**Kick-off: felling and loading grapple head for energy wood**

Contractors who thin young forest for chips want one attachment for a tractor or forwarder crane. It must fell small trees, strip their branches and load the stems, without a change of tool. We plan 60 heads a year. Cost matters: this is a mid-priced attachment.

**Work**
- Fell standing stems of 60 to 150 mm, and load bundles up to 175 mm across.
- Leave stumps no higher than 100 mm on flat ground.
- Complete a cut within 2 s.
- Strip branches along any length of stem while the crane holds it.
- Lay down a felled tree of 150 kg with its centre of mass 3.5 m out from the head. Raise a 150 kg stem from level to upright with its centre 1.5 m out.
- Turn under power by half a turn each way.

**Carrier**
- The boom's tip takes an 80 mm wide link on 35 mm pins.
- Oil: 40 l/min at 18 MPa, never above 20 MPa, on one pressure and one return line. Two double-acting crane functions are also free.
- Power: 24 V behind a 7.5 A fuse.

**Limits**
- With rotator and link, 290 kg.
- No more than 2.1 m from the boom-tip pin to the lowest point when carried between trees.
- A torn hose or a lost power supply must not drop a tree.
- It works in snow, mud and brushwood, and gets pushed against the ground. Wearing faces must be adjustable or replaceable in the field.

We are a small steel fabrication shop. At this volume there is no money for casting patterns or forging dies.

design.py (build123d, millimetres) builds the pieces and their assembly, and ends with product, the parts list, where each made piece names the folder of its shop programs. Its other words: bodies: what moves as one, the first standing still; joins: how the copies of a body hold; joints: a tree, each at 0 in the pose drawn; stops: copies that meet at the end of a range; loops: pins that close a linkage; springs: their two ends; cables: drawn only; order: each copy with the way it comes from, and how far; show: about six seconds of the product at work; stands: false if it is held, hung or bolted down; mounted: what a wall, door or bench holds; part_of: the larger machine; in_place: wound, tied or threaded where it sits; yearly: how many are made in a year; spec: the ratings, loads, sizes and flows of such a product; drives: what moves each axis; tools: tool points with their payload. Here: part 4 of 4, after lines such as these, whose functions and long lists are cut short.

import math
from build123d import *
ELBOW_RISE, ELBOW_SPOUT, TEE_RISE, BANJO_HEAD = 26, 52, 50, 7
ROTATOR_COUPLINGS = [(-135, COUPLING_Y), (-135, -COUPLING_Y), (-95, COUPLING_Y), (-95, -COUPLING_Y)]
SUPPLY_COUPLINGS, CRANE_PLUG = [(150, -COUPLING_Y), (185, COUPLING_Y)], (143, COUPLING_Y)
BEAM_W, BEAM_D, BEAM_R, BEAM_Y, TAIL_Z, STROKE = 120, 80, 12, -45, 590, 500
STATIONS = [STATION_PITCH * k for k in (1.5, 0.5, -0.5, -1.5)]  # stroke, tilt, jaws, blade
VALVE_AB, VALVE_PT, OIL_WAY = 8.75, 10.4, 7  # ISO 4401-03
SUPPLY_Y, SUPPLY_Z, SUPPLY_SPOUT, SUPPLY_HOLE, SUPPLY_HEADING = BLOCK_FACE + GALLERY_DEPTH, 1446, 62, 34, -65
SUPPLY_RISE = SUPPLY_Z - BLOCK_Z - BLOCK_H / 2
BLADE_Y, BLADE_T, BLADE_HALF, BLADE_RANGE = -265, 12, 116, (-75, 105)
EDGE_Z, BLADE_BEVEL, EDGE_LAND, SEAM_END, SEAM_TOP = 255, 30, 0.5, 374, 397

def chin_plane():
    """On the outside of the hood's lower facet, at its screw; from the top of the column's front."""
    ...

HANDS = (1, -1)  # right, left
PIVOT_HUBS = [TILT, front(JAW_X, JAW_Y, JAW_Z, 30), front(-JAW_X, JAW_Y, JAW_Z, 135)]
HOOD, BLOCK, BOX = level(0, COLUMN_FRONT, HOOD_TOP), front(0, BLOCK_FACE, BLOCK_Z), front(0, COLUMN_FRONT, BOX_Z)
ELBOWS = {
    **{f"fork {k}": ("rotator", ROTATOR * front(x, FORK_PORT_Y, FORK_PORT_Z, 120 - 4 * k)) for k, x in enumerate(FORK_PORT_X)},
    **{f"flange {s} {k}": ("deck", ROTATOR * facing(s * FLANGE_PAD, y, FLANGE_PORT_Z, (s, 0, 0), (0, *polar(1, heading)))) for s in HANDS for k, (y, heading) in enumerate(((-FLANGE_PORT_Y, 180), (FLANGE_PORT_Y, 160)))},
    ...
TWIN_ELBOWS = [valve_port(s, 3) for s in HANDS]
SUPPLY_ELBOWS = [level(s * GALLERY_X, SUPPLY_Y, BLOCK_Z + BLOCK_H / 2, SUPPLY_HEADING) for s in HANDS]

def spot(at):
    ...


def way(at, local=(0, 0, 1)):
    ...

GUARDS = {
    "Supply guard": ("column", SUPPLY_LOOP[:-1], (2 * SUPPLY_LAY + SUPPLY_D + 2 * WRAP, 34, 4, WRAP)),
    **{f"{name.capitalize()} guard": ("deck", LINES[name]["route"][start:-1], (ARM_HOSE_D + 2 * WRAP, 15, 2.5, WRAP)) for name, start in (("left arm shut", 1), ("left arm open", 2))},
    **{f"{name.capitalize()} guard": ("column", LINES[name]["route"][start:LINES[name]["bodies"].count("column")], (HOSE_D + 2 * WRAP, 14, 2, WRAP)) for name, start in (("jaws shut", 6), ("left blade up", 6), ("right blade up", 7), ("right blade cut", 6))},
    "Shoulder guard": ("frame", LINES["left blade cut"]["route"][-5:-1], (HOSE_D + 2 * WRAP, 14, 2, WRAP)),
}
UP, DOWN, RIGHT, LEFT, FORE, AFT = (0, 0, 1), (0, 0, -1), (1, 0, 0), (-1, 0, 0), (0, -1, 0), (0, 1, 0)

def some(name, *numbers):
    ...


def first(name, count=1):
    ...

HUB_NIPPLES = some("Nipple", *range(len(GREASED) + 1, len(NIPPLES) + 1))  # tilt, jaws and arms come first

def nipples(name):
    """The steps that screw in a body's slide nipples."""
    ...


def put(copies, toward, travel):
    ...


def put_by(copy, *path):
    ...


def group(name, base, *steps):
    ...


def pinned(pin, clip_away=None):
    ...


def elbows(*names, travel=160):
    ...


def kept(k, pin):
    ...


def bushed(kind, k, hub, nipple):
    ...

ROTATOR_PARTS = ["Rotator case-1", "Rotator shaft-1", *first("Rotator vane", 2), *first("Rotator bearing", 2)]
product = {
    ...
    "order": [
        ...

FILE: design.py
        group("manifold", "Manifold-1", put("Relief valve-1", LEFT, 90), *elbows(*(f"valve {s} {k}" for s in HANDS for k in range(3))), put("Twin elbow-1", RIGHT, 60), put("Twin elbow-2", LEFT, 60)),
        put_by("@manifold", (0, -24, 0), (320, 0, 0)), put(first("Manifold screw", 4), FORE, 140),
        put([*first("Valve", 2), "Tilt valve-1", "Jaw valve-1"], FORE, 120), put(first("Valve screw", 16), FORE, 90), put([*first("Supply elbow", 2), "Lid socket-1"], UP, 170), put_by("Stroke switch-1", (0, 0, -60), (0, -160, 0)),
        group("right box", "Right root box-1", put(["Pin boss-6", "Box rib-1"], AFT, 90), put("Pin ring-1", FORE, 40)),
        group("left box", "Left root box-1", put(["Pin boss-8", "Box rib-2"], AFT, 90), put("Pin ring-2", FORE, 40)),
        group("rear plate", "Rear plate-1", put(first("Tilt lug", 2), AFT, 30)),
        group("right jaw", "Pivot hub-2", put("Front claw-1", FORE, 90), put("Claw band-1", AFT, 150), put("Rear claw-1", AFT, 90), *bushed("Pivot bush", 2, PIVOT_HUBS[1], HUB_NIPPLES[1])),
        group("left jaw", "Pivot hub-3", put("Tine-1", FORE, 60), put("Tine-2", AFT, 60), *bushed("Pivot bush", 3, PIVOT_HUBS[2], HUB_NIPPLES[2])),
        group("timing link", "Rung-1", put("Timing link-1", FORE, 20), put("Timing link-2", AFT, 20), put(["Link bush-1", "Lever bush-1"], FORE, 50), put(["Link bush-2", "Lever bush-2"], AFT, 50),
              *nipples("timing link")),
        {"group": "grapple", "steps": [{"put": ["@timing link"]}, put("@right jaw", RIGHT, 200), put(["Jaw barrel-1", "Jaw rod-1"], UP, 120), *pinned("Lever pin-1"), put("@left jaw", LEFT, 200), *pinned("Crank pin-1")]},
        group("blade", "Blade plate-1", put("Knife-1", DOWN, 60), put([*first("Ear web", 2), *first("Blade rib", 2)], FORE, 20), put(first("Ear", 2), FORE, 20), put("Crossbar-1", UP, 20),
              put(["Right blade barrel-1", "Right blade rod-1"], RIGHT, 120), put(["Left blade barrel-1", "Left blade rod-1"], LEFT, 120), *pinned("Ear pin-1"), *pinned("Ear pin-2"),
              *elbows(*(f"blade {s} {k}" for s in HANDS for k in (0, 1)))),
        group("frame", "Frame plate-1",
              put(first("Hanger", 2), AFT, 100), put("Stop plate-1", UP, 80), put("@rear plate", DOWN, 480), put(first("Tilt stub", 2), DOWN, 100), put("Shoulder-1", UP, 220),
              put(some("Pin boss", 5, 7), FORE, 40), put("@right box", FORE, 100), put("@left box", FORE, 100), put(first("Guide", 2), UP, 420), put(first("Guide screw", 8), AFT, 320), *nipples("frame"),
              put("@grapple", DOWN, 480), *kept(2, "Pivot pin-2"), *kept(3, "Pivot pin-3"), *kept(4, "Pivot pin-4"), *elbows("jaw 0", "jaw 1", travel=50),
              put("@blade", UP, 460), *pinned("Rod pin-1", (0, 0, -340)), *pinned("Rod pin-2", (0, 0, -340))),
        put("@frame", FORE, 420), *kept(1, "Pivot pin-1"),
        put(["Tilt barrel-1", "Tilt rod-1"], AFT, 200), *pinned("Ear pin-3"), *pinned("Arm pin-5"), *elbows("tilt 0", "tilt 1"),
        put(ROTATOR_PARTS, UP, 120), put(first("Rotator bolt", 6), UP, 320), *elbows(*(name for name in ELBOWS if name.startswith(("fork", "flange")))),
        put("Crane link-1", UP, 100), *pinned("Crane pin-2"),
        group("crane fork", "Crane plate-1", put(first("Crane cheek", 2), DOWN, 20)), put("@crane fork", UP, 100), *pinned("Crane pin-1"),
        put_by("Crane plug-1", (0, 0, -16), (0, 150, 0)), *(put_by(f"Quick coupling-{k}", (0, 0, -16), (0, 8 * y, 0)) for k, (_, y) in enumerate(ROTATOR_COUPLINGS + SUPPLY_COUPLINGS, 1)),
        put("Hood-1", FORE, 300), put(first("Hood screw", 2), UP, 120), put("Hood screw-3", way(Location(chin_plane())), 200), put("Hood screw-4", FORE, 200),
        *({"put": [f"{guard}-1"], "in_place": "wound"} for guard in GUARDS),
    ],
    "show": [{"move": {"sway": 0, **dict(zip(("rotate", "tilt", "jaws", "right arm", "left arm", "stroke", "blade"), pose))}, "seconds": seconds} for seconds, *pose in (
        (2, -35, 90, 0, 0, 0, 0, BLADE_RANGE[0]),  # tilt up to the standing stem
        (1.4, -35, 90, 78, 73, 73, 0, BLADE_RANGE[0]),  # grip it
        (1.5, -35, 90, 78, 70, 70, 0, BLADE_RANGE[1]),  # shear it
        (1.5, -35, 90, 78, 70, 70, STROKE, BLADE_RANGE[0]),  # the jaws draw it through the three knives, which strip its branches
        (0.3, -35, 90, 68, 73, 73, STROKE, BLADE_RANGE[0]),  # the arms hold it
        (1.2, -35, 90, 68, 73, 73, 0, BLADE_RANGE[0]),  # the slack jaws go back along the bare stem
        (0.3, -35, 90, 78, 73, 73, 0, BLADE_RANGE[0]),
        (0.8, -35, 90, 78, 0, 0, 0, BLADE_RANGE[0]),
        (2, 0, 0, 78, 0, 0, 0, 0),  # lay it down
        (1.4, 0, 0, 0, 0, 0, 0, 0))],
    "spec": {
        "grams": 290000,
        "volts": 24,
        "flows": [{"of": "oil", "bar": 200, "bore": 6, "in": spot(SUPPLY_ELBOWS[1] * Pos(SUPPLY_SPOUT - 4, 0, SUPPLY_RISE)), "out": spot(BLOCK * Pos(0, STATIONS[-1] - VALVE_PT, 6))},  # to the blade valve's P
                  {"of": "oil", "bar": 200, "bore": 6, "in": spot(BLOCK * Pos(VALVE_AB, STATIONS[-1], 6)), "out": spot(TWIN_ELBOWS[0] * Pos(ELBOW_SPOUT - 4, 0, ELBOW_RISE))}],  # from its B to the cylinders
        "loads": [{"in": "Manifold-1", "bar": 200}, {"on": "Knife-1", "newtons": 105000, "way": list(UP), "at": [0, BLADE_Y + BLADE_T / 2, EDGE_Z + 12]}],
        "work": [{"drive": "tilt", "by": "fluid", "out": "tilt", "travel": 100, "newtons": 2200000, "rated": 2500000},  # N mm: a 150 kg stem with its centre 1.5 m out
                 {"drive": "blade", "by": "fluid", "out": "blade", "travel": 180, "newtons": 85000, "rated": 94000}],
        "mates": [["Deck-1", "PCD 173"]],
    },
}
